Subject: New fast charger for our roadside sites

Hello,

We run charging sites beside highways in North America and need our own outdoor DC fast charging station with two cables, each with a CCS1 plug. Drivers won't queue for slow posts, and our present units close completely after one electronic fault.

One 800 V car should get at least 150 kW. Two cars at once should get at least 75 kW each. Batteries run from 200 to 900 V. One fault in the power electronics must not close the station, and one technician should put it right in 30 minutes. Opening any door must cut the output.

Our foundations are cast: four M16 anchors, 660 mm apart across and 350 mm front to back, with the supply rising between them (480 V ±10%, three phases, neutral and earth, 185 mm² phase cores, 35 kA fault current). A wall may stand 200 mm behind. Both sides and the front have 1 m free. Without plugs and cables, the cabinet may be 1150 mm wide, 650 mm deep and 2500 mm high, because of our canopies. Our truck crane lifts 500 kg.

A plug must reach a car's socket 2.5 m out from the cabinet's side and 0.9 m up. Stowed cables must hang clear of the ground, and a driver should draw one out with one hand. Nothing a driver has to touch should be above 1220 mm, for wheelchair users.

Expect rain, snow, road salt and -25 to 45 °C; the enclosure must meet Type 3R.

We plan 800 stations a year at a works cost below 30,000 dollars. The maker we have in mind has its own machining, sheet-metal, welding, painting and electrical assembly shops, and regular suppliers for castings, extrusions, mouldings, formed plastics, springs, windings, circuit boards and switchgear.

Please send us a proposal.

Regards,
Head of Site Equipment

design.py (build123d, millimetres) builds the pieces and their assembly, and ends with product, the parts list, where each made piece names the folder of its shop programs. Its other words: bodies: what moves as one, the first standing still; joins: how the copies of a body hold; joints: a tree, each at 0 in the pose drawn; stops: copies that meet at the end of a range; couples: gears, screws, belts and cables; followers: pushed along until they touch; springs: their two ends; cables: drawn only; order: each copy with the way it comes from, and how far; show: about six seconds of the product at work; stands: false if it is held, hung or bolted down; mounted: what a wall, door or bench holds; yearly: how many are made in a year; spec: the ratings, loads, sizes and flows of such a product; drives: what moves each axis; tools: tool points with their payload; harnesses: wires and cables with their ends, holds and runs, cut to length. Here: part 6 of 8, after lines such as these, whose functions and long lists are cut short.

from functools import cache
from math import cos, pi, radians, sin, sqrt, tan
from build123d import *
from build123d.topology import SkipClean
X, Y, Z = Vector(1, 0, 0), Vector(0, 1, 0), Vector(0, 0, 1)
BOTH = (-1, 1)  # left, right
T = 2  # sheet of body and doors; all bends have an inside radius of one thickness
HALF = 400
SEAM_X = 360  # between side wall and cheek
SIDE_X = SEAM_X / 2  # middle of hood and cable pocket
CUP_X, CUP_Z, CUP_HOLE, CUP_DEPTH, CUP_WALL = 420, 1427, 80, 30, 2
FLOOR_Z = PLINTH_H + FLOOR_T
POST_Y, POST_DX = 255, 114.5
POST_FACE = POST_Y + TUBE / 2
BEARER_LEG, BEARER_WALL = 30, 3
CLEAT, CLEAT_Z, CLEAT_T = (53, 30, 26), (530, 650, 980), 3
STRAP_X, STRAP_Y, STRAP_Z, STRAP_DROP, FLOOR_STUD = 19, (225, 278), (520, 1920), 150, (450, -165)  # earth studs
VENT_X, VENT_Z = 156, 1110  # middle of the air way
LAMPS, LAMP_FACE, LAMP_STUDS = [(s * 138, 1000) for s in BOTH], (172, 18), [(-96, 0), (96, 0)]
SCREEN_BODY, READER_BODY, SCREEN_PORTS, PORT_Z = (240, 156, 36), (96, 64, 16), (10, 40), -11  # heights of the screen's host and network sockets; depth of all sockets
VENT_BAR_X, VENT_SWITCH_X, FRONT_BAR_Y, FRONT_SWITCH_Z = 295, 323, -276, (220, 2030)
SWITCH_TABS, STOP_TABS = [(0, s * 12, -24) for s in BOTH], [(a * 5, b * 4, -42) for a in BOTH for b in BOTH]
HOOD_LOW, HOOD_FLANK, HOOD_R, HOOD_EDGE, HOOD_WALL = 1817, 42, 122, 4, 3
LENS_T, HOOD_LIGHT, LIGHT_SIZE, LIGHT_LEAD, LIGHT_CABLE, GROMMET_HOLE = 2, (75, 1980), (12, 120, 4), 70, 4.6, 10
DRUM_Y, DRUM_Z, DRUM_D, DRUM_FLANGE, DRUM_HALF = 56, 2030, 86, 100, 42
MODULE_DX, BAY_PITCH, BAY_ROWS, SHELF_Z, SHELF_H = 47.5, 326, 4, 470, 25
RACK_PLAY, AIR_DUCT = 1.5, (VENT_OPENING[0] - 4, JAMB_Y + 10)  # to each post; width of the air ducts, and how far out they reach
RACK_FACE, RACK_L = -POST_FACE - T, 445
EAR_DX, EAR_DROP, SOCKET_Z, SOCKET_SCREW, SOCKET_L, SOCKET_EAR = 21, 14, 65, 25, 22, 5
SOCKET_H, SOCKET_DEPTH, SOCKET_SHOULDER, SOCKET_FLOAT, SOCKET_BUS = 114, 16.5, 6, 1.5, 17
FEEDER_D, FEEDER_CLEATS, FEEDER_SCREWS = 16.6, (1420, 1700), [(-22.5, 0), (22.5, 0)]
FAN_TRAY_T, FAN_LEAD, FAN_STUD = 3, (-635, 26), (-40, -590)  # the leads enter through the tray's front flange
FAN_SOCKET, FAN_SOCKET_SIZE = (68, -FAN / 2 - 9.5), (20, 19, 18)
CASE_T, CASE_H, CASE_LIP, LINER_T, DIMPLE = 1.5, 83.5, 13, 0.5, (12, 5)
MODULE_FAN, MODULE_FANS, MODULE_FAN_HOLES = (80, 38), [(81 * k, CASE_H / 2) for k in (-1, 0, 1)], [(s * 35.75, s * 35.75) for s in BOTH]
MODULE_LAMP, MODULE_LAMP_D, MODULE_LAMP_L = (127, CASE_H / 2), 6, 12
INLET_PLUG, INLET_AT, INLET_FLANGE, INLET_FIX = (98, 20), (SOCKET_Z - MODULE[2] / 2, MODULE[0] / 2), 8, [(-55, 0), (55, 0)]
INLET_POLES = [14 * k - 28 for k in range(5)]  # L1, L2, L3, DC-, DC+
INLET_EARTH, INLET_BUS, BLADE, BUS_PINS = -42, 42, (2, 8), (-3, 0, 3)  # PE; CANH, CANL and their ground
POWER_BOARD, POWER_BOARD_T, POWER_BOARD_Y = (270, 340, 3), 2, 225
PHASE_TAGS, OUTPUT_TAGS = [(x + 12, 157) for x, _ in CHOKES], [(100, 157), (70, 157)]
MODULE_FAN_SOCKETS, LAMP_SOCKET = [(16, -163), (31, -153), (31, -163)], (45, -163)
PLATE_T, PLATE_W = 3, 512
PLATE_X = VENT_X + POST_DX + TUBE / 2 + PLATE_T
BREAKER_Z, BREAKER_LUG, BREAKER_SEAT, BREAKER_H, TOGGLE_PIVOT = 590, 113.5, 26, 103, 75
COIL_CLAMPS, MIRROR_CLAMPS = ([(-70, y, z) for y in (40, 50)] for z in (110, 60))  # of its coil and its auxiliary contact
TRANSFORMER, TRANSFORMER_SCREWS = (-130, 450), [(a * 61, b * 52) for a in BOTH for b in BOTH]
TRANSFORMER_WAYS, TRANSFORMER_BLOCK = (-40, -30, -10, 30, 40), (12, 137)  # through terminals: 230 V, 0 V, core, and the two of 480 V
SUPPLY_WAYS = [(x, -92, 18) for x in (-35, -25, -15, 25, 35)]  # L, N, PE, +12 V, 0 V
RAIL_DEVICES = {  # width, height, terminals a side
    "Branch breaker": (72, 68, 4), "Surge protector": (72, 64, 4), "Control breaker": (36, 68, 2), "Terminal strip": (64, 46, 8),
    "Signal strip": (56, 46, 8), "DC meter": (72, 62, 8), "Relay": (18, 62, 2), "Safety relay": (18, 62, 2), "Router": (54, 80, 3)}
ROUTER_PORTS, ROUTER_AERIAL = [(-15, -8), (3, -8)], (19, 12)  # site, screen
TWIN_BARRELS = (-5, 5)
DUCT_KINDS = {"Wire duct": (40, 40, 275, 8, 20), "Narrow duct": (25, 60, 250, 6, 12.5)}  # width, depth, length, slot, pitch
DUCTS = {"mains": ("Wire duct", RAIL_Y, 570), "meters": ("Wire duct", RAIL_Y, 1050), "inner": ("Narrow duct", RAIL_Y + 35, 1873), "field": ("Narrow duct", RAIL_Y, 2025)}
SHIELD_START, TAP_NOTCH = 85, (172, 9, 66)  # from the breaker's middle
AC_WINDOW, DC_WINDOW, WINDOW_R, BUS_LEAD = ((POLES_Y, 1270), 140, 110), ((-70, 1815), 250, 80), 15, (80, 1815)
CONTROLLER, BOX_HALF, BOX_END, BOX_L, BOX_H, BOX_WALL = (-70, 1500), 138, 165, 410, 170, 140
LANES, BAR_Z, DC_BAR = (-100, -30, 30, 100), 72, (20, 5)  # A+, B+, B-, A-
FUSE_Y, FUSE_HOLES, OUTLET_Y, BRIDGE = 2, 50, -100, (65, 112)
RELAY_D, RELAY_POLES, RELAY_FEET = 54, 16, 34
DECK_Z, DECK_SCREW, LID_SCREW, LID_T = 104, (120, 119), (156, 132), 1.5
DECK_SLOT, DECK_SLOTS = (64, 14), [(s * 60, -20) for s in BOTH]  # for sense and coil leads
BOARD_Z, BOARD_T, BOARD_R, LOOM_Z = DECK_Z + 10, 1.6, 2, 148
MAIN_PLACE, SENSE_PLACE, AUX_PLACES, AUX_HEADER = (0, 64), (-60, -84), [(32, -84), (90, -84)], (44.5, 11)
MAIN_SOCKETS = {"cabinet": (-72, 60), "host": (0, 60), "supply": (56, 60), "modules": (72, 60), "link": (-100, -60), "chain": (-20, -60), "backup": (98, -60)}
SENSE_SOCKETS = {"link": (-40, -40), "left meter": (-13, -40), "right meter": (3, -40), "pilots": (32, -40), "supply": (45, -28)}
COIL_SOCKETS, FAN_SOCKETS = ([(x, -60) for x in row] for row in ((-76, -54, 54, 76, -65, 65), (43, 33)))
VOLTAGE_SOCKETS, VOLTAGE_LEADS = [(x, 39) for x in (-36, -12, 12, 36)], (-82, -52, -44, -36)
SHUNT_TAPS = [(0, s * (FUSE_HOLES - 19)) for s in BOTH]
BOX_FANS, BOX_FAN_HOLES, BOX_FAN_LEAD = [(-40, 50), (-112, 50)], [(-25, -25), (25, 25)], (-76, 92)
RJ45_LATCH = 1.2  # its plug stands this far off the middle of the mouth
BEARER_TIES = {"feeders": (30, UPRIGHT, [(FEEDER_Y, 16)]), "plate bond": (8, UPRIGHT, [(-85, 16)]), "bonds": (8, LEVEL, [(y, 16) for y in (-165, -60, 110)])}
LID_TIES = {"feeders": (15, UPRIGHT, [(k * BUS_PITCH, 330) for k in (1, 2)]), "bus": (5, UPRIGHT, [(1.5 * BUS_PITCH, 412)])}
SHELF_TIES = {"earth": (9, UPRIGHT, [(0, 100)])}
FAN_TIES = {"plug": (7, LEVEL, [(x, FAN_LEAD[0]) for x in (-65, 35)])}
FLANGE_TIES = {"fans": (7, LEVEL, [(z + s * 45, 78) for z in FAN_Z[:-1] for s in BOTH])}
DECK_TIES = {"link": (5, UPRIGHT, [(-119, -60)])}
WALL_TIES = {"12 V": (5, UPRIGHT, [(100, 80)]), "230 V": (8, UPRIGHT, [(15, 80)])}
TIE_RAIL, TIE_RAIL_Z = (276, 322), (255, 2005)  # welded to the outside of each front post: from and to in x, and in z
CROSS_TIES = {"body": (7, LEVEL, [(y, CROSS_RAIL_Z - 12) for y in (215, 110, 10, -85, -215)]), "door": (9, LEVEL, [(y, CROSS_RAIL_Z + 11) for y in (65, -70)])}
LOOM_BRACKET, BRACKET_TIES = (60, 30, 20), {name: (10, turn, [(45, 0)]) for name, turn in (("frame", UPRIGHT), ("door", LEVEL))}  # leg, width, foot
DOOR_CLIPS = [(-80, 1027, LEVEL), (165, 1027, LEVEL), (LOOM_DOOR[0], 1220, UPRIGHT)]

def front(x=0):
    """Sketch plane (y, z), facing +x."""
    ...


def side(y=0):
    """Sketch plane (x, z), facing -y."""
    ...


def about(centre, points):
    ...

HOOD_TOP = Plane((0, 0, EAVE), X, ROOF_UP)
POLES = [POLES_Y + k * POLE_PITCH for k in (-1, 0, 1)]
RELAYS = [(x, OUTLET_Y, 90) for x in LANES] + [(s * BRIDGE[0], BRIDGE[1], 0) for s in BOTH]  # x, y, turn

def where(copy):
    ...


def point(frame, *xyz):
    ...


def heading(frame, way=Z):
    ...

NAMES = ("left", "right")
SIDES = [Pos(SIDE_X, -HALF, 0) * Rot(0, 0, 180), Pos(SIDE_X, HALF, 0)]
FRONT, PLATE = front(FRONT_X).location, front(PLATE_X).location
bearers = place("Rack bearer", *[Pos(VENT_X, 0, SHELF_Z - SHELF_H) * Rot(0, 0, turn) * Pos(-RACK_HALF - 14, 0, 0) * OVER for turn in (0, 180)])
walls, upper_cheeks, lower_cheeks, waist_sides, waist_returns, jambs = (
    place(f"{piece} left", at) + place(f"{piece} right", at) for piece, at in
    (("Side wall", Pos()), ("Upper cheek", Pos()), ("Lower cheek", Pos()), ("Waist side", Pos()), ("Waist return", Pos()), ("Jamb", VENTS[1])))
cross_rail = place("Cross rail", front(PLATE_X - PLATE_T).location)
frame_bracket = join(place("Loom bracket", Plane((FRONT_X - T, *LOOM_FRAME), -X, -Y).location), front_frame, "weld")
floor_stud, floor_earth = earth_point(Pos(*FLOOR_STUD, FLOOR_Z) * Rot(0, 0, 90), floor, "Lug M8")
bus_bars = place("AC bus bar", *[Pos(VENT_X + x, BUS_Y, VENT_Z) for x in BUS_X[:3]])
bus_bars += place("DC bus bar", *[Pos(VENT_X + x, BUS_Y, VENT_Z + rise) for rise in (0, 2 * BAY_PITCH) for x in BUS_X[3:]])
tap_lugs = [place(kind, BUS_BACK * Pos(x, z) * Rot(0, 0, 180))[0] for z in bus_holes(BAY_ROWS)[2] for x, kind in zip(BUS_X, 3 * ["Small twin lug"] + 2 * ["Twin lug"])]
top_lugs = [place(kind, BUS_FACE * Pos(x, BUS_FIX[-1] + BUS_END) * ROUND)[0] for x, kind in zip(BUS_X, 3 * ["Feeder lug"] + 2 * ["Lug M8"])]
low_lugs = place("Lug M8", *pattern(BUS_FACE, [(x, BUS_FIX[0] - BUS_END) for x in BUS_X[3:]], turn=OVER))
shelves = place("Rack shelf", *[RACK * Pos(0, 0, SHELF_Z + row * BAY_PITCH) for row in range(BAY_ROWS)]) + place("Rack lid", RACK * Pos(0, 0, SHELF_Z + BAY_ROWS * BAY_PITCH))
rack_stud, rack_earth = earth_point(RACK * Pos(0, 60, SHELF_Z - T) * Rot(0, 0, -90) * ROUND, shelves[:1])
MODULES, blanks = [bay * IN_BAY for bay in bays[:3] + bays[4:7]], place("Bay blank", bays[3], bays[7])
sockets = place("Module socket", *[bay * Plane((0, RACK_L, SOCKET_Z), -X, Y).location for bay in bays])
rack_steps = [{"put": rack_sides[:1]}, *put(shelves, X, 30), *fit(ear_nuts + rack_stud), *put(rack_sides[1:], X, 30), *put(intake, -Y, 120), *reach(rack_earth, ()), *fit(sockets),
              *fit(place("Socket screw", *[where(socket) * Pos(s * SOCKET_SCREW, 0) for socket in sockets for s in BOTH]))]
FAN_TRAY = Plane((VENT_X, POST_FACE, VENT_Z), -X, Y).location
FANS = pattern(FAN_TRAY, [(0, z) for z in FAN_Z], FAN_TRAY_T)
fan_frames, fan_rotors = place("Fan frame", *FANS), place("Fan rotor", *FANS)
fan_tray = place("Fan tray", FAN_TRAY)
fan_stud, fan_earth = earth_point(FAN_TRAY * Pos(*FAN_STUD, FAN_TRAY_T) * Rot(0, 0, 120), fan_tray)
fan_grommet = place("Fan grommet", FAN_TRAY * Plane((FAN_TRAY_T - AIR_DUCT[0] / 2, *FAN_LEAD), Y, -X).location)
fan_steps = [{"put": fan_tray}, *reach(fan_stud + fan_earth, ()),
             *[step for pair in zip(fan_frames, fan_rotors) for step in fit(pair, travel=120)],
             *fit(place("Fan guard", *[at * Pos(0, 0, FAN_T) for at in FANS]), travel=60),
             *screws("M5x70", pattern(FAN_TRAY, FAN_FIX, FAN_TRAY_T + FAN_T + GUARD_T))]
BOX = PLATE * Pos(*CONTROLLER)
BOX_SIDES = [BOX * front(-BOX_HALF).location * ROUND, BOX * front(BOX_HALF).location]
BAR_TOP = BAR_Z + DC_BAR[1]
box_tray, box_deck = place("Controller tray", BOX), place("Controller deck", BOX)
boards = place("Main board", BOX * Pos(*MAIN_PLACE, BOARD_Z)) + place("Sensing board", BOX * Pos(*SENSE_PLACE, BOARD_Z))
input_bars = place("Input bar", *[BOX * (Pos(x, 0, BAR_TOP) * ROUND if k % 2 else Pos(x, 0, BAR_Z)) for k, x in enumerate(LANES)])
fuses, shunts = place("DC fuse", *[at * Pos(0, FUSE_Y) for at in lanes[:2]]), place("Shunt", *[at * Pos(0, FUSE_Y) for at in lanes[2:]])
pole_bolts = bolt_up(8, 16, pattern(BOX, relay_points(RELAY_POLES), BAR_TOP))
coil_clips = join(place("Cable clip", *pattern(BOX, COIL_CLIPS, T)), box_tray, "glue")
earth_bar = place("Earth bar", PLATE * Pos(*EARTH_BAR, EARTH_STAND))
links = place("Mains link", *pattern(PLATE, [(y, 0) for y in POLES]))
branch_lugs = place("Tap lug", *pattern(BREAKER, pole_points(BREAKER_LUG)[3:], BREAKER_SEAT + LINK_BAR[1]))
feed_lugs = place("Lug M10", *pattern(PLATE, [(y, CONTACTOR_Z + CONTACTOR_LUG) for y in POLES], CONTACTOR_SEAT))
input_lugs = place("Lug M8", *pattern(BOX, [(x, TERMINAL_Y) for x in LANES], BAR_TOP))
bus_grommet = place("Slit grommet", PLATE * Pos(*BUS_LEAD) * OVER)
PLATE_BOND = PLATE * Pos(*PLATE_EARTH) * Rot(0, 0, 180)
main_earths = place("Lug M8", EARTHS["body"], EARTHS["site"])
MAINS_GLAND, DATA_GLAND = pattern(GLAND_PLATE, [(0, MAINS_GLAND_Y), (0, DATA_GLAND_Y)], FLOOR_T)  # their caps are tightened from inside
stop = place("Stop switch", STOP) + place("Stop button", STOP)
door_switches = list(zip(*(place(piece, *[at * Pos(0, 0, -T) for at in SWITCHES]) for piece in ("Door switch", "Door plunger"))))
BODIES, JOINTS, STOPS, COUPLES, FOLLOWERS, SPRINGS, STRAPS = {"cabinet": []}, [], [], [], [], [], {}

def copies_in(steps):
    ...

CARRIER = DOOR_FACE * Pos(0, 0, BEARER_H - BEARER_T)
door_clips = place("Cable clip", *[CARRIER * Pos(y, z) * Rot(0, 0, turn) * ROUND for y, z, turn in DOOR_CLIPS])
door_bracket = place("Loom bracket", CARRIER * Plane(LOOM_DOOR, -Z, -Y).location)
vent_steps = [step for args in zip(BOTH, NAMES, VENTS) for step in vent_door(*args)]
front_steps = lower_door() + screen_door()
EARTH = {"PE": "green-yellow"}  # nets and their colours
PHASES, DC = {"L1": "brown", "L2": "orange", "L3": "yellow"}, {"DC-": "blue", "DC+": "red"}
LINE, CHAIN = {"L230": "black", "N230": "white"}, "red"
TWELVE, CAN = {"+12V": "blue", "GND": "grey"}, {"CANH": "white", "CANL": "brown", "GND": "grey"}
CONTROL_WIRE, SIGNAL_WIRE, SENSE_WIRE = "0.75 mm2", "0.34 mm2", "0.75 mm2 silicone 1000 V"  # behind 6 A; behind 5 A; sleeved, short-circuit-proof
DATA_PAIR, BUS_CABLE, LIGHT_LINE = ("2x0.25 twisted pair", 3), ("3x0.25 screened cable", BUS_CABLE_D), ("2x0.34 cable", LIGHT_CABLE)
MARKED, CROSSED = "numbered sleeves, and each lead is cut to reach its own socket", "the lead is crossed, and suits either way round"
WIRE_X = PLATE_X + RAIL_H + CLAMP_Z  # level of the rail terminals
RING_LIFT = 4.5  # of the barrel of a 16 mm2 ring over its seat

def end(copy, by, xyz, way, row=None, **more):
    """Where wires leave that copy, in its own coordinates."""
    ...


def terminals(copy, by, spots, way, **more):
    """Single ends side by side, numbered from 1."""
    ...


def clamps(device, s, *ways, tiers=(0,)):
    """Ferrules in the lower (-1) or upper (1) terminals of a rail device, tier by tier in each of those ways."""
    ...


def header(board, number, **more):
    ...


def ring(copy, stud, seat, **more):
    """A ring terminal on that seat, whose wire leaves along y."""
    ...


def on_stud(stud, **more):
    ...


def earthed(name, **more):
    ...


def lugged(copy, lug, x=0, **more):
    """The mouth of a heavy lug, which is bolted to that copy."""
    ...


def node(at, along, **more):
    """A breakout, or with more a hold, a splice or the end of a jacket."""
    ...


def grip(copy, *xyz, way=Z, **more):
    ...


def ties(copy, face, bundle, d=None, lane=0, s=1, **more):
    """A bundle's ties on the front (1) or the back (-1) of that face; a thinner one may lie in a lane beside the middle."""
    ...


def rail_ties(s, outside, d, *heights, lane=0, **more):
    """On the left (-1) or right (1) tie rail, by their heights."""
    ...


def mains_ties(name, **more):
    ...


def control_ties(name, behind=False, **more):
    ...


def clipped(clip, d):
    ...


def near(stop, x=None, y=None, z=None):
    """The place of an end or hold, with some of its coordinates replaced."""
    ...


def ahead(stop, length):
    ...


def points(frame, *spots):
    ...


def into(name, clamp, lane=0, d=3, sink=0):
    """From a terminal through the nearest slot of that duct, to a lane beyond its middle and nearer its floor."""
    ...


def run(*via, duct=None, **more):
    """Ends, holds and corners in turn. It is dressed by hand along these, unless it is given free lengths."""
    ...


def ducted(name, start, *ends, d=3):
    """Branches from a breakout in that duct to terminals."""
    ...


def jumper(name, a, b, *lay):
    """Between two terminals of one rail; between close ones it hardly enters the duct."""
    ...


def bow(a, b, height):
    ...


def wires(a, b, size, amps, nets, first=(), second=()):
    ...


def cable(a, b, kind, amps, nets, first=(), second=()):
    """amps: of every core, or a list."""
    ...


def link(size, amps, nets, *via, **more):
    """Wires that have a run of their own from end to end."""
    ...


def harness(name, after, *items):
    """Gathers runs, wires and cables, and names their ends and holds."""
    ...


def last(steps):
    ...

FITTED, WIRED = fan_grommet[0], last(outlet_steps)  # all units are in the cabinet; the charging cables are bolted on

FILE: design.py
# Branch taps from the breaker's load side, short and short-circuit-proof, through the notch of the mains shield
TAP_LEVEL = BREAKER_Z + TAP_NOTCH[0]
taps = [(net, lugged(bar, lug), clamps("Branch breaker-1", 1, 2 - k), WIRE_X + 8 + 12 * k) for k, (net, bar, lug) in enumerate(zip(PHASES, links, branch_lugs))]
harness("Branch taps", branch_lugs[0], *[link("16 mm2 silicone", 32, {net: PHASES[net]}, a, near(a, z=TAP_LEVEL), (x, a["at"][1] - 40, TAP_LEVEL), (x, b["at"][1] + 40, TAP_LEVEL), near(b, z=TAP_LEVEL), b)
                                         for net, a, b, x in taps])

# Mains plate: branch breaker, through the surge protector to the primary's breaker, transformer, the secondary's breaker. The secondary's 0 V is earthed


def winding(s, *ways):
    return terminals("Control transformer-1", "ferrule", [(TRANSFORMER_WAYS[k], s * TRANSFORMER_BLOCK[0], TRANSFORMER_BLOCK[1]) for k in ways], s * Y)


def mains_wiring():
    for k, (net, colour) in enumerate([*reversed(PHASES.items()), ("N", "grey")]):
        a, b = clamps("Branch breaker-1", -1, k), clamps("Surge protector-1", -1, k)
        yield jumper("mains", a, b, 4 * k + 2, 4.8, 9 - 5 * k) + wires(a, b, "6 mm2 XLPE 600 V", 2, {net: colour})
    for k, net in enumerate(("L2", "L1")):
        a, b = clamps("Surge protector-1", 1, 1 + k), clamps("Control breaker-2", 1, 1 - k)
        yield link("6 mm2 XLPE 600 V", 1.4, {net: PHASES[net]}, *bow(a, b, 22 + 10 * k))
    for a, device, amps, nets in ((winding(1, 3, 4), "Control breaker-2", 1.4, {"T1": "brown", "T2": "orange"}), (winding(1, 0, 1), "Control breaker-1", 2.7, {"X1": "black", "X2": "white"})):
        b = clamps(device, -1, 0, 1)
        slot = into("mains", b, d=5.5)[0]
        yield link("1.5 mm2 600 V", amps, nets, a, near(a, z=525), (*slot[:2], 525), slot, b)
    a, b = clamps("Surge protector-1", -1, 2, tiers=[-1]), earthed("surge protector")
    x, y = b["at"][0] + RING_LIFT, TRANSFORMER[0] + 85
    yield link("16 mm2", 0, EARTH, a, into("mains", a, d=7.3)[1], into("mains", a, 42, 7.3)[1], near(a, y=y, z=528), near(a, y=y, z=375), near(b, x=x, z=310), b)
    tie, = mains_ties("transformer")
    a = winding(-1, 1, 2)
    yield run(a, near(a, z=372), near(tie, z=372), tie)
    for k, name in enumerate(("control neutral", "transformer"), 1):
        yield run(tie, earthed(name)) + wires(a, earthed(name), "2.5 mm2", 0, EARTH, [k])


harness("Mains plate", earth_bar[0], *mains_wiring())

# Feeders: cleated and tied to the control plate's back on the bench, and bolted to the bus before the mains plate shuts the way
BEHIND_X = PLATE_X - PLATE_T - CLEAT[2] / 2
BEARER = where(bearers[1]) * front().location  # its z points in under the rack


def ac_feeders():
    for k, (net, y) in enumerate(zip(PHASES, POLES)):
        a, b, z = lugged("AC contactor-1", feed_lugs[k]), lugged(bus_bars[k], top_lugs[k]), 1930 - 22 * k
        cleats = [node((BEHIND_X, y, height), Z, by=f"Feeder cleat-{n}") for n, height in enumerate(FEEDER_CLEATS, 1)]
        yield link("120 mm2 silicone", 230, {net: PHASES[net]}, a, near(a, z=1190), (BEHIND_X, y, 1290), *cleats, (BEHIND_X, y, z), near(b, z=z), b)


def dc_feeders():
    """The two of the lower group lie together, so that they enclose no loop."""
    window, (low, high) = DC_WINDOW[0][1], control_ties("feeders", behind=True, d=15)
    under, = ties(bearers[1], BEARER, BEARER_TIES["feeders"], 15, s=-1, after=low_lugs[0])
    yield run(under, low, high)
    for k, (net, tie, lid) in enumerate(zip(DC, control_ties("feeder ends", behind=True), ties(shelves[-1], where(shelves[-1]), LID_TIES["feeders"], after=low_lugs[0]))):
        a, b = lugged(bus_bars[3 + k], low_lugs[k]), lugged(input_bars[3 - 3 * k], input_lugs[3 - 3 * k])
        yield run(a, near(a, z=350), near(under, z=350), under)
        yield run(high, near(high, z=1300), near(tie, x=BEHIND_X, z=1620), tie, near(tie, x=BEHIND_X - 3, z=window + 10), near(b, z=window + 10), b)
        yield wires(a, b, "95 mm2 silicone", 250, {net: DC[net]})
        a, b = lugged(bus_bars[5 + k], top_lugs[3 + k]), lugged(input_bars[2 - k], input_lugs[2 - k])
        yield link("95 mm2 silicone", 250, {net: DC[net]}, a, near(a, z=1875), near(lid, y=110), lid, near(lid, y=25), near(lid, y=b["at"][1], z=window - 20 * k), near(b, z=window + 10), b)


harness("AC feeders", "Feeder cleat-1", *ac_feeders())
harness("DC feeders", "Feeder cleat-1", *dc_feeders())

# Module sockets: five leads each to the bus, a spliced earth riser, and the CAN bus from socket to socket
SOCKET_WAYS = (  # each lead goes this far out and rises this far to its lug; where it crosses others, it passes that point from its contact
    [(16, 52), (18, 46), (16, 40), (20, 12, (44, 26, 32)), (32, 24, (52, 10, 36))], [(16, 66, (-32, 22, 10)), (16, 58), (16, 32, (-28, 24, 28)), (16, 26), (16, 16)])


def pole(socket, x):
    return end(socket, "lead", (0, x, SOCKET_L), Z)


def socket_leads(row):
    for column, socket in enumerate(sockets[2 * row:2 * row + 2]):
        for k, ((net, colour), (reach, rise, *over)) in enumerate(zip({**PHASES, **DC}.items(), SOCKET_WAYS[column])):
            a, b = pole(socket, INLET_POLES[k]), lugged(bus_bars[k + 2 * (k > 2 and row > 1)], tap_lugs[5 * row + k], -TWIN_BARRELS[column])
            yield link(*(("25 mm2 silicone", 100) if net in DC else ("10 mm2 silicone", 38)), {net: colour}, a, ahead(a, reach), *points(Pos(a["at"]), *over), ahead(b, rise), b)


for row in range(BAY_ROWS):
    harness(f"Socket leads {row + 1}", last(rack_steps), *socket_leads(row))
bond_ties = ties(bearers[1], BEARER * Pos(0, 0, BEARER_WALL), BEARER_TIES["bonds"], 8.8, after="@rack")


def to_earth_bar(name, k, z=bond_ties[0]["at"][2]):
    """From that height down behind the mains plate, under its edge, and up its front."""
    tie, x = mains_ties("bonds", d=8.8, after=WIRED)[k], bond_ties[0]["at"][0]
    return near(tie, x=x, z=z), near(tie, x=x, z=FLOOR_Z + 14), near(tie, z=FLOOR_Z + 14), tie, earthed(name, mm2=25, after=WIRED)


def socket_earths():
    way = to_earth_bar("bays", 1)[::-1]
    below, way = way[0], [*way[1:], *bond_ties[1:], near(bond_ties[2], y=150), (VENT_X + 40, 172, 340), (VENT_X, 172, 340)]
    for row, shelf in enumerate(shelves[:-1]):
        tie, = ties(shelf, where(shelf) * side(RACK_L).location, SHELF_TIES["earth"], s=-1)
        splice = node(near(tie, z=where(shelf).position.Z - 90), Z, by="splice", mm2=25)
        yield link("25 mm2", 0, EARTH, below, *way, splice)
        for socket in sockets[2 * row:2 * row + 2]:
            a = pole(socket, INLET_EARTH)
            yield link("10 mm2 silicone", 0, EARTH, a, ahead(a, 17), near(a, y=ahead(a, 17)[1], z=a["at"][2] - 30), ahead(splice, 25), splice)
        below, way = splice, [tie]


def bus_port(socket, s):
    return end(socket, "JST XA 3", (0, s * SOCKET_H / 2, SOCKET_BUS), s * Y, X)


def bus_links():
    """Down the front column and up the rear one, whose last socket has its terminating resistor switched on."""
    for low, top in zip(sockets, sockets[2:]):
        a, b = bus_port(low, 1), bus_port(top, -1)
        yield run(a, near(a, y=a["at"][1] - 12, z=a["at"][2] + 105), b) + cable(a, b, BUS_CABLE, 0.05, CAN)
    a, b = (bus_port(socket, -1) for socket in sockets[:2])
    yield run(*bow(a, b, 35)) + cable(a, b, BUS_CABLE, 0.05, CAN)


harness("Socket earths", last(rack_steps), *socket_earths())
harness("Socket bus", last(rack_steps), *bus_links())

# Inside each module. The leads between tray and cover are long enough to be plugged while the cover is held off


def module_wiring(n, at):
    inlet, rectifier, converter = (f"{piece}-{n}" for piece in ("Module plug", "Rectifier board", "Converter board"))
    push_in = {"by": "bullet", "amps": 120, "mm2": 16}

    def way(k, tag):
        start, (reach, z, *between) = end(inlet, "lead", (INLET_POLES[k], 0, -INLET_FLANGE), -Z), LEAD_WAYS[k]
        return start, ahead(start, reach), *points(at, *between, (tag[0], POWER_BOARD_Y + tag[1], z))

    for k, (net, colour) in enumerate(PHASES.items()):
        yield link("10 mm2 silicone", 38, {f"{net}>LINE{k + 1}": colour}, *way(k, PHASE_TAGS[k]), header(rectifier, 6 + k, **push_in))
    for k, (net, colour) in enumerate(zip(("MINUS", "PLUS"), DC.values())):
        yield link("16 mm2 silicone", 83, {f"OUT_{net}": colour}, *way(3 + k, (-OUTPUT_TAGS[k][0], OUTPUT_TAGS[k][1])), header(converter, 5 + k, **push_in))
        yield link("10 mm2 silicone", 38, {net: colour}, header(rectifier, 9 + k), LINK_LENGTHS[k], *points(at, *LINK_WAYS[k]), header(converter, 3 + k, **push_in))
    a, b = header(rectifier, 4, keyed=CROSSED), header(converter, 1, keyed=CROSSED)
    yield run(a, LINK_LENGTHS[2], *points(at, *LINK_WAYS[2]), b, cover="twisted") + wires(a, b, "AWG22 silicone", 1, {**TWELVE, "LINK_TX>LINK_RX": "white", "LINK_RX>LINK_TX": "brown"})
    a = terminals(inlet, "lead", [(INLET_BUS, y, -INLET_FLANGE) for y in BUS_PINS], -Z)
    yield link("AWG24 silicone", 0.05, CAN, a, 115, *points(at, (-30, 418, 35), (10, 412, 30), (5, 390, 30)), header(converter, 2), cover="twisted")
    for k, (lane, rise, level) in enumerate(FAN_WAYS):
        start, z = MODULE_FANS[k][0] + FAN_TAIL[0], CASE_H / 2 + FAN_TAIL[1]
        dab = node(point(at, (start + rise) / 2, lane, CASE_T + 1.7), heading(at, X), by="glue", on=f"Module tray-{n}")
        yield link("AWG22 silicone", 1.25, {"+12V": "red", "GND": "black", "FAN_PWM": "blue"}, end(f"Module fan-{3 * n + k - 2}", "lead", (*FAN_TAIL, 0), -Z, X, pitch=1.7), point(at, start, lane, z),
                   *[dab, point(at, rise, lane, 3.2)] * (rise != start), point(at, rise, lane, level), header(rectifier, 1 + k, keyed="any fan suits any of the three sockets"))
    lamp = end(f"Module lamp-{n}", "lead", (0, 0, -MODULE_LAMP_L), -Z, X, pitch=1.7)
    dab = node(point(at, 100, 52.5, CASE_T + 1.4), heading(at, X), by="glue", on=f"Module tray-{n}")
    yield link("AWG22 silicone", 0.01, {"+12V": "red", "LAMP": "black"}, lamp, *points(at, (MODULE_LAMP[0], 25, MODULE_LAMP[1]), (MODULE_LAMP[0], 45, 4)), dab,
               *points(at, (70, 52.5, 3), (62, 52, 28), (LAMP_SOCKET[0], POWER_BOARD_Y + LAMP_SOCKET[1], 28)), header(rectifier, 5))


FAN_TAIL = (-27, -36)
LEAD_WAYS = [  # each lead goes this far out, and turns to its socket at this height, after these points
    (5, 41, (-101, 404, 50)), (9, 44, (-65, 398, 49)), (11, 44, (-57, 407, 55)), (15, 23, (-87, 408, 16)), (11, 23, (-32, 404, 36), (-41, 384, 17))]
LINK_LENGTHS = 120, 110, 105  # from board to board: minus, plus, control
LINK_WAYS = [[(2, 75, 32), (2, 58, 42), (20, 52, 44), (36, 62, 38)], [(2, 122, 35), (15, 130, 48), (40, 126, 36)], [(44, 95, 30), (25, 100, 32), (15, 75, 34)]]
FAN_WAYS = [(51, -15, 27), (46, 22, 30), (47, 54, 26)]  # y of each lead's lane on the tray, x at which it rises, and z at which it reaches over the board
for n, at in enumerate(MODULES, 1):
    harness(f"Module {n}", f"Air baffle-{n}", *module_wiring(n, at))

# Bonds of body, rack, control plate and fan tray, and a strap to each door
a, b = lugged(earth_bar[0], main_earths[0]), {**lugged(floor_stud[0], floor_earth[0]), "after": main_earths[0]}
harness("Body bond", main_earths[0], link("95 mm2", 0, EARTH, a, near(a, z=b["at"][2]), b))
a = on_stud(rack_stud[0], mm2=25)
harness("Rack bond", rack_earth[0], link("25 mm2", 0, EARTH, a, near(a, x=VENT_X + 60, z=430), near(bond_ties[0], y=a["at"][1]), bond_ties[0], *to_earth_bar("rack", 0)))
a, (tie,) = ring("Control plate-1", 6, PLATE_BOND, mm2=25), ties(bearers[1], BEARER, BEARER_TIES["plate bond"], 8.8, s=-1)
harness("Plate bond", "@control", link("25 mm2", 0, EARTH, a, near(a, x=PLATE_X + 5, z=845), near(a, x=BEHIND_X - 5, z=790), near(tie, z=700), tie, near(tie, z=390), *to_earth_bar("control plate", 2, 340)))
FAN_ENTRY = where(fan_grommet[0])
a, b, riser = on_stud(fan_stud[0]), earthed("fan tray", after=WIRED), rail_ties(1, True, 5, 280, 380, lane=-6)
along = mains_ties("fan tray")
z = along[0]["at"][2]
harness("Fan tray bond", FITTED, link("6 mm2", 0, EARTH, a, *points(FAN_ENTRY, (-4, 0, -25), (-4, 0, 25)), riser[380], riser[280], near(riser[280], z=z), *along, near(b, z=z), b))
STRAP_LENGTHS = {"left door": 150, "right door": 150, "lower door": 230, "screen door": 290}
for name, studs in STRAPS.items():
    a, b = map(on_stud, studs)
    harness(f"{name.capitalize()} strap", f"@{name}", link("6 mm2 flex", 0, EARTH, a, STRAP_LENGTHS[name], *[(440, 215, a["at"][2] + STRAP_DROP / 2)] * (a["at"][0] > SEAM_X), b))

# 230 V. The terminal strip has tiers for L, N and PE; N is bridged throughout, and PE goes to the rail.
# L of way 0 is the AC contactor's coil, 1 the fans', 2 and 3 the end of the stop chain, 4 its middle, and 5 to 7 are bridged as the supply
L, L_N, L_N_PE = (1,), (1, 0), (1, 0, -1)


def strip(s, tiers, *ways):
    return clamps("Terminal strip-1", s, *ways, tiers=tiers)


def duct_mouth(name, s):
    """The breakout just inside the left (-1) or right (1) end of a duct."""
    kind, y, z = DUCTS[name]
    return node((PLATE_X + 12, y + s * (DUCT_KINDS[kind][2] / 2 - 3), z), Y)


def entry(s, y, reach=0):
    """In a slot of the controller's left (-1) or right (1) wall, or that far outside it."""
    return point(BOX, s * (BOX_HALF + reach), y, LOOM_Z)


def aux_port(number, s):
    """The mains (-1) or 12 V socket (1) of an auxiliary supply."""
    return end(f"Auxiliary supply-{number}", "JST VH 2" if s > 0 else "JST VH 5", (0, s * AUX_HEADER[0], AUX_HEADER[1]), Z, X, keyed=MARKED)


def control_supplies():
    mouth, (top, middle, low), z = duct_mouth("inner", 1), control_ties("supplies"), DUCTS["inner"][2]
    coil, *auxiliary, caged = strip(-1, L_N, 0), *(strip(-1, L_N_PE, way) for way in (5, 6, 7))
    yield ducted("inner", mouth, coil, *auxiliary, caged, d=5) + run(mouth, near(top, z=z), top, middle, low, cover="spiral")
    b = terminals("Power supply-1", "fork M4", SUPPLY_WAYS[:3], -Y, row=Z)
    yield run(middle, near(middle, z=1715), near(b, z=1715), b, cover="sleeve") + wires(caged, b, CONTROL_WIRE, 0.8, {**LINE, **EARTH})
    b, guides = terminals("AC contactor-1", "ferrule", COIL_CLAMPS, -X), control_ties("coil")
    yield run(low, near(guides[0], z=1480), guides[0], near(guides[0], y=73, z=1300), near(guides[0], y=73, z=1220), guides[1], near(guides[1], z=1120), near(b, y=55, z=1100), ahead(b, 25), b, cover="sleeve")
    yield wires(coil, b, CONTROL_WIRE, 0.1, {"COIL": CHAIN, "N230": "white"})
    wall, = ties(box_tray[0], BOX_SIDES[1], WALL_TIES["230 V"])
    inside = node(entry(1, -120, -12), Y)
    yield run(low, near(low, z=wall["at"][2]), wall, entry(1, -60, 30), entry(1, -120, 30), inside, cover="sleeve")
    for k, a in enumerate(auxiliary, 1):
        b = aux_port(k, -1)
        yield run(inside, near(b, x=PLATE_X + LOOM_Z + 16 - 8 * k), b) + wires(a, b, CONTROL_WIRE, 0.3, {**LINE, **EARTH}, second=(1, 3, 5))


def relay_jumpers():
    for k, (relay, pole, tiers, way, net, amps) in enumerate((
            ("Safety relay-1", 1, (0,), 1, "N230", 0.01), ("Safety relay-1", 0, L, 2, "CHAIN5", 0.01), ("Relay-2", 1, L, 0, "COIL", 0.1),
            ("Relay-2", 0, L, 3, "CHAIN5", 0.1), ("Relay-1", 1, L, 1, "FANS", 1.2), ("Relay-1", 0, L, 6, "L230", 1.2))):
        a, b = clamps(relay, 1, pole), strip(1, tiers, way)
        yield (jumper("field", a, b, 2.4 * k - 3.5, 2.4) if k else run(*bow(a, b, 13))) + wires(a, b, CONTROL_WIRE, amps, {net: LINE.get(net, CHAIN)})


ON_BENCH = "Rail stop-6"
harness("Control supplies", ON_BENCH, *control_supplies())
harness("Relay jumpers", ON_BENCH, *relay_jumpers())

# The stop chain, in series: screen door, left door, lower door; right door, stop switch. With it run the 230 V feed on the left, and the fans' supply on the right
left_door, right_door, lower_switch, screen_switch = (terminals(unit[0], "spade 6.3", SWITCH_TABS, -Z) for unit in door_switches)
stop_chain, stop_signal = (terminals(stop[0], "spade 2.8", tabs, -Z) for tabs in (STOP_TABS[:2], STOP_TABS[2:]))
ROUND_RAIL = TIE_RAIL[1] + 8  # clear of a tie rail's front edge


def in_series(first, *switches):
    """From the first pin of the strip through each switch, and back to its second."""
    stops = [*switches, switches[0]]
    return [wire for k, (a, b) in enumerate(zip(stops, stops[1:])) for wire in wires(a, b, CONTROL_WIRE, 0.1, {f"CHAIN{first + k}": CHAIN}, [2 if k else 1], [2 if b is stops[0] else 1])]


def inside_rail(s, heights, breakouts):
    """Ties and breakouts of a 230 V loom, by their heights."""
    held = rail_ties(s, False, 7, *heights)
    return dict(sorted({**held, **{z: node(near(held[heights[0]], z=z), Z) for z in breakouts}}.items()))


def to_vent_switch(fork, switch):
    return run(fork, near(fork, x=ROUND_RAIL), near(switch, x=ROUND_RAIL, y=switch["at"][1] * 0.85), switch, cover="sleeve")


def left_loom():
    held, mouth = inside_rail(-1, (280, 580, 880, 1180, 1480, 1780, 1980), [VENT_Z]), duct_mouth("field", -1)
    fused, feed, chain = clamps("Control breaker-1", 1, 0, 1), strip(1, L_N, 7), strip(1, L, 5, 4)
    yield run(lower_switch, near(held[280], z=FRONT_SWITCH_Z[0]), *held.values(), near(held[1980], z=DUCTS["field"][2]), mouth, cover="sleeve")
    yield ducted("field", mouth, chain, feed, d=5) + to_vent_switch(held[VENT_Z], left_door)
    yield run(held[1980], near(held[1980], z=FRONT_SWITCH_Z[1]), near(held[1980], x=ROUND_RAIL + 20, z=FRONT_SWITCH_Z[1]), screen_switch, cover="sleeve")
    yield run(fused, ahead(fused, 40), near(held[880], z=820), held[880], cover="sleeve")
    yield wires(fused, feed, "1.5 mm2", 2.7, LINE) + in_series(0, chain, screen_switch, left_door, lower_switch)


def fan_plug(s, other):
    """One half of the plug pair on the fan tray."""
    return end(fan_tray[0], "Mini-Fit 3", (-15, FAN_LEAD[0], FAN_TRAY_T + 6), s * X, Y, mates=f"{other}.X1")


def right_loom():
    held, mouth, z = inside_rail(1, (580, 880, 1180, 1480, 1780), (VENT_Z, CUP_Z)), node(near(duct_mouth("inner", 1), x=WIRE_X), Y), DUCTS["inner"][2]
    fans, chain, socket = strip(-1, L_N_PE, 1), strip(-1, L, 4, 3), fan_plug(-1, "Fans")
    level = FAN_ENTRY.position.Z + 4
    yield run(socket, tray_ties[0], point(FAN_ENTRY, 4, 0, -15), (ROUND_RAIL, FAN_ENTRY.position.Y, level), (ROUND_RAIL, POST_Y, level), near(held[580], z=530), *held.values(),
              near(held[1780], z=z), mouth, cover="sleeve")
    yield ducted("inner", mouth, fans, chain, d=5) + to_vent_switch(held[VENT_Z], right_door)
    yield run(held[CUP_Z], near(stop_chain, y=held[CUP_Z]["at"][1]), stop_chain, cover="sleeve")
    yield wires(fans, socket, CONTROL_WIRE, 1.2, FAN_LINE) + in_series(3, chain, right_door, stop_chain)


def fan_wiring():
    """From plug to plug, with twin ferrules; each fan comes out by itself."""
    a, flange = fan_plug(1, "Right loom"), ties(fan_tray[0], FAN_TRAY * front(AIR_DUCT[0] / 2 - FAN_TRAY_T).location, FLANGE_TIES["fans"], s=-1)
    y = flange[0]["at"][1]
    way = [tray_ties[1], *points(FAN_TRAY, (FAN_SOCKET[0], FAN_LEAD[0], 7), (FAN_SOCKET[0], FAN_LEAD[0] + 20, 60))]
    for k, frame in enumerate(fan_frames):
        b = end(frame, "pluggable 5.08 3", (*FAN_SOCKET, FAN_SOCKET_SIZE[2]), Z, X)
        yield link(CONTROL_WIRE, 0.3 * (len(FANS) - k), FAN_LINE, a, *way, near(b, y=y - 10), b, cover="sleeve")
        a, way = b, [near(b, y=y), *flange[2 * k:2 * k + 2]]


FAN_LINE, tray_ties = {"FANS": CHAIN, "N230": "white", **EARTH}, ties(fan_tray[0], FAN_TRAY * Pos(0, 0, FAN_TRAY_T), FAN_TIES["plug"])
harness("Fans", last(fan_steps), *fan_wiring())
harness("Left loom", FITTED, *left_loom())
harness("Right loom", FITTED, *right_loom())

# Inside the controller: contactor coils, fans and pole voltages come up through the deck's slots
MAIN, SENSE = boards
SLOT_Y, BARS_BOLTED = DECK_SLOTS[0][1], "Box grommet-1"


def over(board, socket, z=LOOM_Z):
    return point(BOX, *about(MAIN_PLACE if board == MAIN else SENSE_PLACE, [socket])[0], z)


def coil_leads(s, clip, numbers):
    low, high = (node(point(BOX, s * BRIDGE[0], SLOT_Y, z), X) for z in (35, BOARD_Z + 8))
    yield run(low, high, cover="sleeve")
    for k in numbers:
        x, y, _ = RELAYS[k]
        a = {**terminals(box_tray[0], "lead", [(x + u, y + (RELAY_D / 2 if y < 0 else -RELAY_D / 2), 16) for u in BOTH], Y if y < 0 else -Y), "on": f"DC contactor-{k + 1}"}
        b = header(MAIN, 8 + k, after="@deck", keyed=MARKED)
        yield run(a, ahead(a, 12), *[clipped(clip, 2.8)] * (y > 0), point(BOX, s * BRIDGE[0], SLOT_Y, 16), low) + run(high, near(high, x=PLATE_X + 138), over(MAIN, COIL_SOCKETS[k], 138), b)
        yield wires(a, b, "AWG22 silicone", 0.14, {"VSAFE": "red", f"COIL{k + 1}": "black"})


def box_fan_leads():
    (y, z), x = BOX_FAN_LEAD, FAN_SOCKETS[0][0] + 5
    outside, high = node(point(BOX, BOX_HALF + 3, y, z), Y), node(point(BOX, x, SLOT_Y, BOARD_Z + 8), X)
    yield run(outside, *points(BOX, (BOX_HALF - 15, y, z), (x, SLOT_Y - 25, z + 2), (x, SLOT_Y, z + 2)), high, cover="sleeve")
    for k, socket in enumerate(FAN_SOCKETS):
        a, b = end(f"Controller fan-{k + 1}", "lead", (20 * BOTH[k], 30, 18), Y, X, pitch=1.7), header(MAIN, 14 + k, after="@deck", keyed=MARKED)
        yield run(a, near(a, x=PLATE_X + z), outside) + run(high, near(high, x=PLATE_X + 138), over(MAIN, socket, 138), b)
        yield wires(a, b, "AWG22 silicone", 0.17, {"VCOIL": "red", f"FAN{k + 1}": "black"})


def bar_ring(lane, s, toward):
    """Under the bolt on the upper (1) or lower (-1) pole of an outlet's contactor."""
    return ring(copies_in(pole_bolts)[2 * lane + (s > 0)], 8, BOX * Pos(LANES[lane], OUTLET_Y + s * RELAY_POLES, BAR_TOP) * Rot(0, 0, 90 if toward < LANES[lane] else -90))


def pole_leads():
    z = DECK_Z - 9
    for k, x in enumerate(VOLTAGE_LEADS):
        a = bar_ring(k, -1, x)
        yield link(SENSE_WIRE, 0.001, {f"POLE{k + 1}": ("red", "blue")[k // 2]}, a, *[(PLATE_X + level, *ahead(a, 20)[1:]) for level in (BAR_TOP + 1.9, z)], *points(BOX, (x, SLOT_Y, z), (x, SLOT_Y, 143)),
                   header(SENSE, 6 + k, after="@deck", keyed=MARKED), cover="white sleeve")


def deck_wiring():
    a, b = aux_port(1, 1), aux_port(2, 1)
    yield link(SIGNAL_WIRE, 0.5, {"VIN": "blue", "GND": "grey"}, a, near(a, x=PLATE_X + LOOM_Z), point(BOX, 0, -70, LOOM_Z - 4), over(SENSE, SENSE_SOCKETS["supply"], 140), header(SENSE, 1), cover="twisted")
    yield link(CONTROL_WIRE, 1.4, {"VBACKUP": "blue", "GND": "grey"}, b, near(b, x=PLATE_X + LOOM_Z), over(MAIN, MAIN_SOCKETS["backup"]), header(MAIN, 2), cover="twisted")
    tie, = ties(box_deck[0], BOX * Pos(0, 0, DECK_Z + T), DECK_TIES["link"], 3.2)
    x = DECK_TIES["link"][2][0][0]
    yield link(SIGNAL_WIRE, 0.05, {"LINK_A": "white", "LINK_B": "brown", "GND": "grey"}, header(SENSE, 3), over(SENSE, SENSE_SOCKETS["link"], 136), *points(BOX, (x, -115, 136), (x, -85, DECK_Z + 4)), tie,
               *points(BOX, (x, -35, DECK_Z + 4), (x, -5, 136)), over(MAIN, MAIN_SOCKETS["link"], 136), header(MAIN, 6), cover="twisted")


harness("Contactor coils", BARS_BOLTED, *coil_leads(-1, coil_clips[0], (0, 1, 4)), *coil_leads(1, coil_clips[1], (2, 3, 5)))
harness("Pole voltages", BARS_BOLTED, *pole_leads())
harness("Controller fans", "Controller fan-1", *box_fan_leads())
harness("Deck", MAIN, *deck_wiring())


def meter_leads():
    """Each meter's shunt and positive bar. They leave the controller under its terminal support, and only cross the duct."""
    *pair, joined = control_ties("meters", after=ON_BENCH)
    floor = [node(point(BOX, s * BRIDGE[0], -85, 45), X) for s in BOTH]
    for drop, tie in zip(floor, pair):
        y = drop["at"][1] - CONTROLLER[0]
        yield run(drop, *points(BOX, (y, -85, 7), (y, -170, 7), (y - 11, -195, 6), (y, -215, 6)), tie, near(tie, z=1240), near(joined, z=1190), joined, cover="white sleeve")
    for k in range(2):
        meter, shunt, way = f"DC meter-{k + 1}", shunts[1 - k], X if k else -X
        volts, current = ({**clamps(meter, 1, *ways), "after": ON_BENCH} for ways in ([2], [6, 7]))
        a = bar_ring(k, 1, -BRIDGE[0])
        yield run(a, near(floor[0], x=a["at"][0] + 1), floor[0], cover="white sleeve") + wires(a, volts, SENSE_WIRE, 0.001, {f"U{k + 1}": "red"})
        x = BRIDGE[0] - 10 * way.X
        twist = node(point(BOX, x, -50, BAR_Z + 5), Z)
        yield run(twist, point(BOX, x, -85, BAR_Z + 5), floor[1], cover="twisted")
        for n, (tap, colour) in enumerate(zip(SHUNT_TAPS, ("blue", "white")), 1):
            a = end(shunt, "ring M4", (*tap, 4), way, Z)
            yield run(a, near(twist, z=a["at"][2]), twist) + wires(a, current, SENSE_WIRE, 0.001, {f"I{k + 1}{'AB'[n - 1]}": colour}, second=[n])
        for b in (volts, current):
            slot = into("meters", b, d=5)[0]
            yield run(joined, (*slot[:2], 1085), slot, b, cover="white sleeve")


harness("Meter leads", BARS_BOLTED, *meter_leads())

# 12 V and signals. The upper signal strip: ways 0 and 1 are bridged as the fused 12 V, 2 is the screen's RS485, 3 the stop switch's second contact,
# 4 with 5 the left lights and 6 with 7 the right ones; the lower tier of 3 to 7 is bridged as their +12 V.
# The lower signal strip: pilot and two temperatures of the left cable on ways 0 to 2, of the right on 5 to 7, and each cable's returns bridged on the lower tier
PAIR = (0, -1)
STOPPED, HOST = {"STOP": "violet", "+12V": "blue"}, {"HOST_A": "white", "HOST_B": "brown"}


def signal(s, *ways, tiers=PAIR):
    return clamps("Signal strip-2", s, *ways, tiers=tiers)


def lights(k):
    return {f"LIGHT{k + 1}": "violet", "+12V": "blue"}


def control_signals():
    riser, mouth = control_ties("signals"), duct_mouth("inner", -1)
    lower, upper = (node(entry(-1, y, -3), Y) for y in (-118, 110))
    riser[2] = control_ties("signals", d=3)[2]
    yield run(riser[0], riser[1], near(riser[1], z=1382), entry(-1, -118, 26), lower, cover="grey spiral")
    yield run(riser[1], riser[2], near(riser[2], z=1590), entry(-1, 100, 16), upper)
    yield run(upper, entry(-1, 110, 26), near(riser[3], z=1620), riser[3], riser[4], near(riser[4], z=DUCTS["inner"][2]), mouth, cover="grey spiral")
    cabinet, host, chain = (header(MAIN, k) for k in (3, 4, 7))
    for a, name, z in ((cabinet, "cabinet", LOOM_Z - 3), (host, "host", LOOM_Z + 8), (chain, "chain", LOOM_Z)):
        yield run(a, over(MAIN, MAIN_SOCKETS[name], z), upper)
    targets = [(host, signal(-1, 1), 1.4, TWELVE, (1, 2)), (cabinet, signal(-1, 3), 0.7, STOPPED, (1, 8)), (chain, clamps("Safety relay-1", -1, 0, 1), 0.9, {"VCOIL": "blue", "VSAFE": "violet"}, ())]
    for k in range(2):
        targets += [(cabinet, signal(-1, 4 + 2 * k, tiers=[0]), 0.32, {f"LIGHT{k + 1}": "violet"}, [6 + k]), (cabinet, clamps(f"Relay-{k + 1}", -1, 1), 0.03, {f"RELAY{k + 1}": "violet"}, [4 + k])]
    yield ducted("inner", mouth, signal(-1, 2), *(b for _, b, *_ in targets)) + cable(host, signal(-1, 2), DATA_PAIR, 0.05, HOST, (3, 4))
    for a, b, amps, nets, pins in targets:
        yield wires(a, b, SIGNAL_WIRE, amps, nets, pins)

    mirror, pilots, fork = terminals("AC contactor-1", "ferrule", MIRROR_CLAMPS, -X), header(SENSE, 2), node((WIRE_X - 12, -195, DUCTS["meters"][2]), Y)
    yield run(riser[0], near(fork, y=-225, z=1085), near(fork, y=-225), fork) + run(fork, near(fork, y=45), ahead(mirror, 25), mirror, duct="meters")
    yield wires(cabinet, mirror, SIGNAL_WIRE, 0.01, {"CLOSED": "violet", "+12V": "blue"}, (2, 3))
    yield run(pilots, over(SENSE, SENSE_SOCKETS["pilots"], LOOM_Z + 12), lower)
    below = control_ties("left cable", d=6, lane=-3.5)[0]
    yield run(riser[0], (PLATE_X + 6, -250, 1080), (PLATE_X + 8, -250, below["at"][2]), below, cover="grey spiral")
    for k, name in enumerate(NAMES):
        b, back = clamps("Signal strip-1", 1, *range(5 * k, 5 * k + 3)), clamps("Signal strip-1", 1, 5 * k + 1, tiers=[-1])
        yield ducted("meters", fork, b, back) + wires(pilots, back, SIGNAL_WIRE, 0.02, {"GND": "grey"}, [(3, 8)[k]])
        yield wires(pilots, b, SIGNAL_WIRE, 0.012, {f"CP{k + 1}": "white", f"TEMP{2 * k + 1}": "violet", f"TEMP{2 * k + 2}": "brown"}, (1 + k, 4 + 2 * k, 5 + 2 * k))
        a, b = header(SENSE, 4 + k, keyed=MARKED), clamps(f"DC meter-{k + 1}", -1, 4, 5, 6, 7)
        yield run(a, over(SENSE, SENSE_SOCKETS[f"{name} meter"], LOOM_Z - 5 + 8 * k), lower) + run(below, ahead(b, 28 + 6 * k), b)
        yield wires(a, b, SIGNAL_WIRE, 0.12, TWELVE) + cable(a, b, DATA_PAIR, 0.05, {"LINK_A": "white", "LINK_B": "brown"}, (3, 4), (3, 4))


def twelve_volts():
    a, (wall,) = terminals("Power supply-1", "fork M4", SUPPLY_WAYS[3:], -Y, row=Z), ties(box_tray[0], BOX_SIDES[1], WALL_TIES["12 V"])
    yield link("AWG16 XLPE", 3.3, {"VIN": "blue", "GND": "grey"}, a, ahead(a, 32), (WIRE_X - 5, 110, 1684), near(wall, x=WIRE_X), wall, entry(1, 100, 22), over(MAIN, MAIN_SOCKETS["supply"]), header(MAIN, 1), cover="twisted")
    a, b = signal(-1, 0), clamps("Router-1", -1, 0, 1)
    yield link(SIGNAL_WIRE, 0.42, TWELVE, *bow(a, b, 16))
    for k in range(2):
        a, b = signal(-1, 7 - 2 * k, tiers=[-1]), clamps(f"Relay-{k + 1}", -1, 0)
        yield jumper("inner", a, b, 3 * k - 6, 1.6) + wires(a, b, SIGNAL_WIRE, 0.03, {"+12V": "blue"})


harness("Control signals", ON_BENCH, *control_signals())
harness("12 V", ON_BENCH, *twelve_volts())
a, b, (tie,) = bus_port(sockets[-1], 1), header(MAIN, 5, after=FITTED), ties(shelves[-1], where(shelves[-1]), LID_TIES["bus"])
harness("Module bus", last(rack_steps), cable(a, b, BUS_CABLE, 0.05, CAN),
        run(a, ahead(a, 60), near(tie, y=a["at"][1] + 12), tie, near(tie, y=tie["at"][1] - 14), near(tie, y=BUS_LEAD[0], z=BUS_LEAD[1]), grip(bus_grommet[0], 0, 0, 2, after=FITTED),
            point(PLATE, *BUS_LEAD, 40), entry(1, 230, 36), entry(1, 122, 36), over(MAIN, MAIN_SOCKETS["modules"], LOOM_Z + 6), b))


# Hood lights, stop signal and antenna, along the cross rail


def hood_plug(s, way, other):
    """One half of the plug pair behind a side wall."""
    return {"on": walls[s > 0], "by": "JST SM 2", "at": [SIDE_X + LIGHT_LEAD + 75, s * (HALF - T - 5), DRUM_Z], "out": list(way * X), "mates": other}

def hood_lights(k, s):
    """The lead passes over the drum to the second light; its plug goes on when it has been threaded through the wall."""
    (_, length, t), grommet = LIGHT_SIZE, grip(f"Wall grommet-{k + 1}", 0, 0, 1, after=f"@{NAMES[k]} hood")
    fore, rear = sorted((f"Hood light-{2 * k + n}" for n in (1, 2)), key=lambda light: -where(light).position.X)
    (feed, onward), (_, second) = (sorted((end(light, "lead", (0, v * (length / 2 - 6), t), Z) for v in BOTH), key=lambda e: e["at"][2]) for light in (fore, rear))
    a = {**hood_plug(s, -1, f"Body signals.X{2 * k + 1}"), "fitted_in_place": True, "after": FITTED}
    yield run(a, ahead(a, 22), near(grommet, y=s * (HALF - 34)), grommet, point(SIDES[k], s * LIGHT_LEAD, 20, DRUM_Z), ahead(feed, 20), feed) + cable(a, feed, LIGHT_LINE, 0.25, lights(k))
    roof = SIDES[k] * HOOD_TOP.offset(-HOOD_WALL - LIGHT_CABLE / 2).location
    dabs = [node(point(roof, u * s * 40, 30, 0), X, by="glue", on=f"Hood-{k + 1}") for u in (1, -1)]
    yield run(onward, ahead(onward, 20), point(roof, s * 90, 30, 0), *dabs, point(roof, -s * 90, 30, 0), ahead(second, 20), second) + cable(onward, second, LIGHT_LINE, 0.13, lights(k))


def router_port(kind, at, lift=0, **more):
    return end("Router-1", kind, (at[0], at[1] + RJ45_LATCH * (kind == "RJ45"), RAIL_DEVICES["Router"][1] + lift), Z, X, **more)


def drop(tie, b, rise=0):
    """From the cross rail straight through the upper duct, in front of its 230 V wires."""
    slot = into("field", b)[0]
    return run(tie, near(tie, x=tie["at"][0] + 8, y=slot[1], z=tie["at"][2] + rise), slot, b)


CROSS = where(cross_rail[0]) * Pos(0, 0, T)


def body_signals():
    *right, left = ties(cross_rail[0], CROSS, CROSS_TIES["body"], 5)
    for k, (s, tie) in enumerate(zip(BOTH, (left, right[0]))):
        a, b = hood_plug(s, 1, f"{NAMES[k].capitalize()} hood.X1"), signal(1, 4 + 2 * k)
        yield run(a, ahead(a, 20), near(tie, y=s * (POST_FACE + 15)), tie, cover="grey sleeve") + drop((left, right[-1])[k], b, (5, -4)[k]) + wires(a, b, SIGNAL_WIRE, 0.25, lights(k))
    held, b = rail_ties(1, True, 4, 1580, 1880), signal(1, 3)
    yield run(stop_signal, ahead(stop_signal, 35), near(held[1580], z=1500), *held.values(), near(held[1880], z=left["at"][2]), *right, cover="grey sleeve")
    yield drop(right[-1], b) + wires(stop_signal, b, SIGNAL_WIRE, 0.01, STOPPED)
    a, b = end("Antenna-1", "lead", (0, 0, -14), -Z), router_port("SMA", ROUTER_AERIAL, 8)
    yield run(a, ahead(a, 20), (PLATE_X + 12, 170, 2101), near(right[1], y=160), right[1]) + run(right[-1], (ahead(b, 35)[0], -150, 2070), ahead(b, 35), b)
    yield cable(a, b, ("RG174 coax", 2.8), 0, {})


for k, (s, name) in enumerate(zip(BOTH, NAMES)):
    for part, lead in zip(("hood", "hood link"), hood_lights(k, s)):
        harness(f"{name.capitalize()} {part}", f"Hood light-{2 * k + 1}", lead)
harness("Body signals", FITTED, *body_signals())


def door_loom():
    """Laid on the door. It hangs in a loop from the frame's bracket, and is landed on the strip when the door has been hung."""
    hung, screen, half = {"after": "@screen door"}, "Touch screen-1", SCREEN_BODY[0] / 2
    clips = [clipped(clip, d) for clip, d in zip(door_clips, (2.6, 3.7, 9))]
    (on_door,), (on_frame,) = ties(door_bracket[0], where(door_bracket[0]), BRACKET_TIES["door"]), ties(frame_bracket[0], where(frame_bracket[0]), BRACKET_TIES["frame"], **hung)
    rail = ties(cross_rail[0], CROSS, CROSS_TIES["door"], 10, **hung)
    yield run(*clips[:2], near(clips[2], z=DOOR_CLIPS[0][1]), clips[2]) + run(clips[2], 90, near(clips[2], z=on_door["at"][2]), on_door)
    yield run(on_door, 940, (455, 210, 1265), (405, 170, 1320), (425, 150, 1850), on_frame, cover="grey braid")
    yield run(on_frame, 215, near(on_frame, z=2105), near(rail[0], y=110), rail[0], 135, rail[1], cover="grey braid")
    host, network = (end(screen, kind, (half, y, PORT_Z + RJ45_LATCH * (kind == "RJ45")), X, Y) for kind, y in zip(("pluggable 3.81 4", "RJ45"), SCREEN_PORTS))
    supply, data, port = {**signal(1, 0), **hung}, {**signal(1, 2), **hung}, router_port("RJ45", ROUTER_PORTS[1], keyed="marked LAN", **hung)
    yield run(host, near(clips[2], z=host["at"][2]), clips[2]) + run(network, 135, near(clips[2], z=network["at"][2]), clips[2])
    yield drop(rail[1], supply) + drop(rail[1], data) + wires(host, supply, SIGNAL_WIRE + " flex", 0.92, TWELVE) + cable(host, data, DATA_PAIR, 0.05, HOST, (3, 4))
    yield run(rail[1], 360, (ahead(port, 55)[0], -180, 2085), ahead(port, 55), port) + cable(network, port, ("Cat6 flex patch cable", 5.5), 0, {})
    for k, at in enumerate(LAMPS):
        a, b = header(f"Status lamp-{k + 1}", 1), {**signal(1, 5 + 2 * k), **hung}
        yield run(a, point(CARRIER, *at, -28), clips[k]) + drop(rail[1], b)
        yield wires(b, a, SIGNAL_WIRE + " flex", 0.07, {f"LIGHT{k + 1}>GND": "violet", "+12V>VIN": "blue"}, second=(2, 1))


harness("Screen door", door_clips[0], *door_loom())
a, b = end("Touch screen-1", "JST XH 4", (0, -SCREEN_BODY[1] / 2, PORT_Z), -Y, X, keyed=CROSSED), end("Card reader-1", "JST XH 4", (0, READER_BODY[1] / 2, PORT_Z), Y, X, keyed=CROSSED)
harness("Card reader", door_clips[0], link(SIGNAL_WIRE, 0.08, {**TWELVE, "TX>RX": "white", "RX>TX": "brown"}, a, point(CARRIER, 0, LAMPS[0][1], -30), b, cover="twisted"))

# The installer's network cable, whose plug is crimped on when it has passed the gland
a, b = {"by": "open", "at": [*point(DATA_GLAND)[:2], 2], "out": list(Z)}, router_port("RJ45", ROUTER_PORTS[0], keyed="marked WAN", fitted_in_place=True)
first, *above = rail_ties(-1, True, 7, *range(380, 2000, 200), lane=4).values()
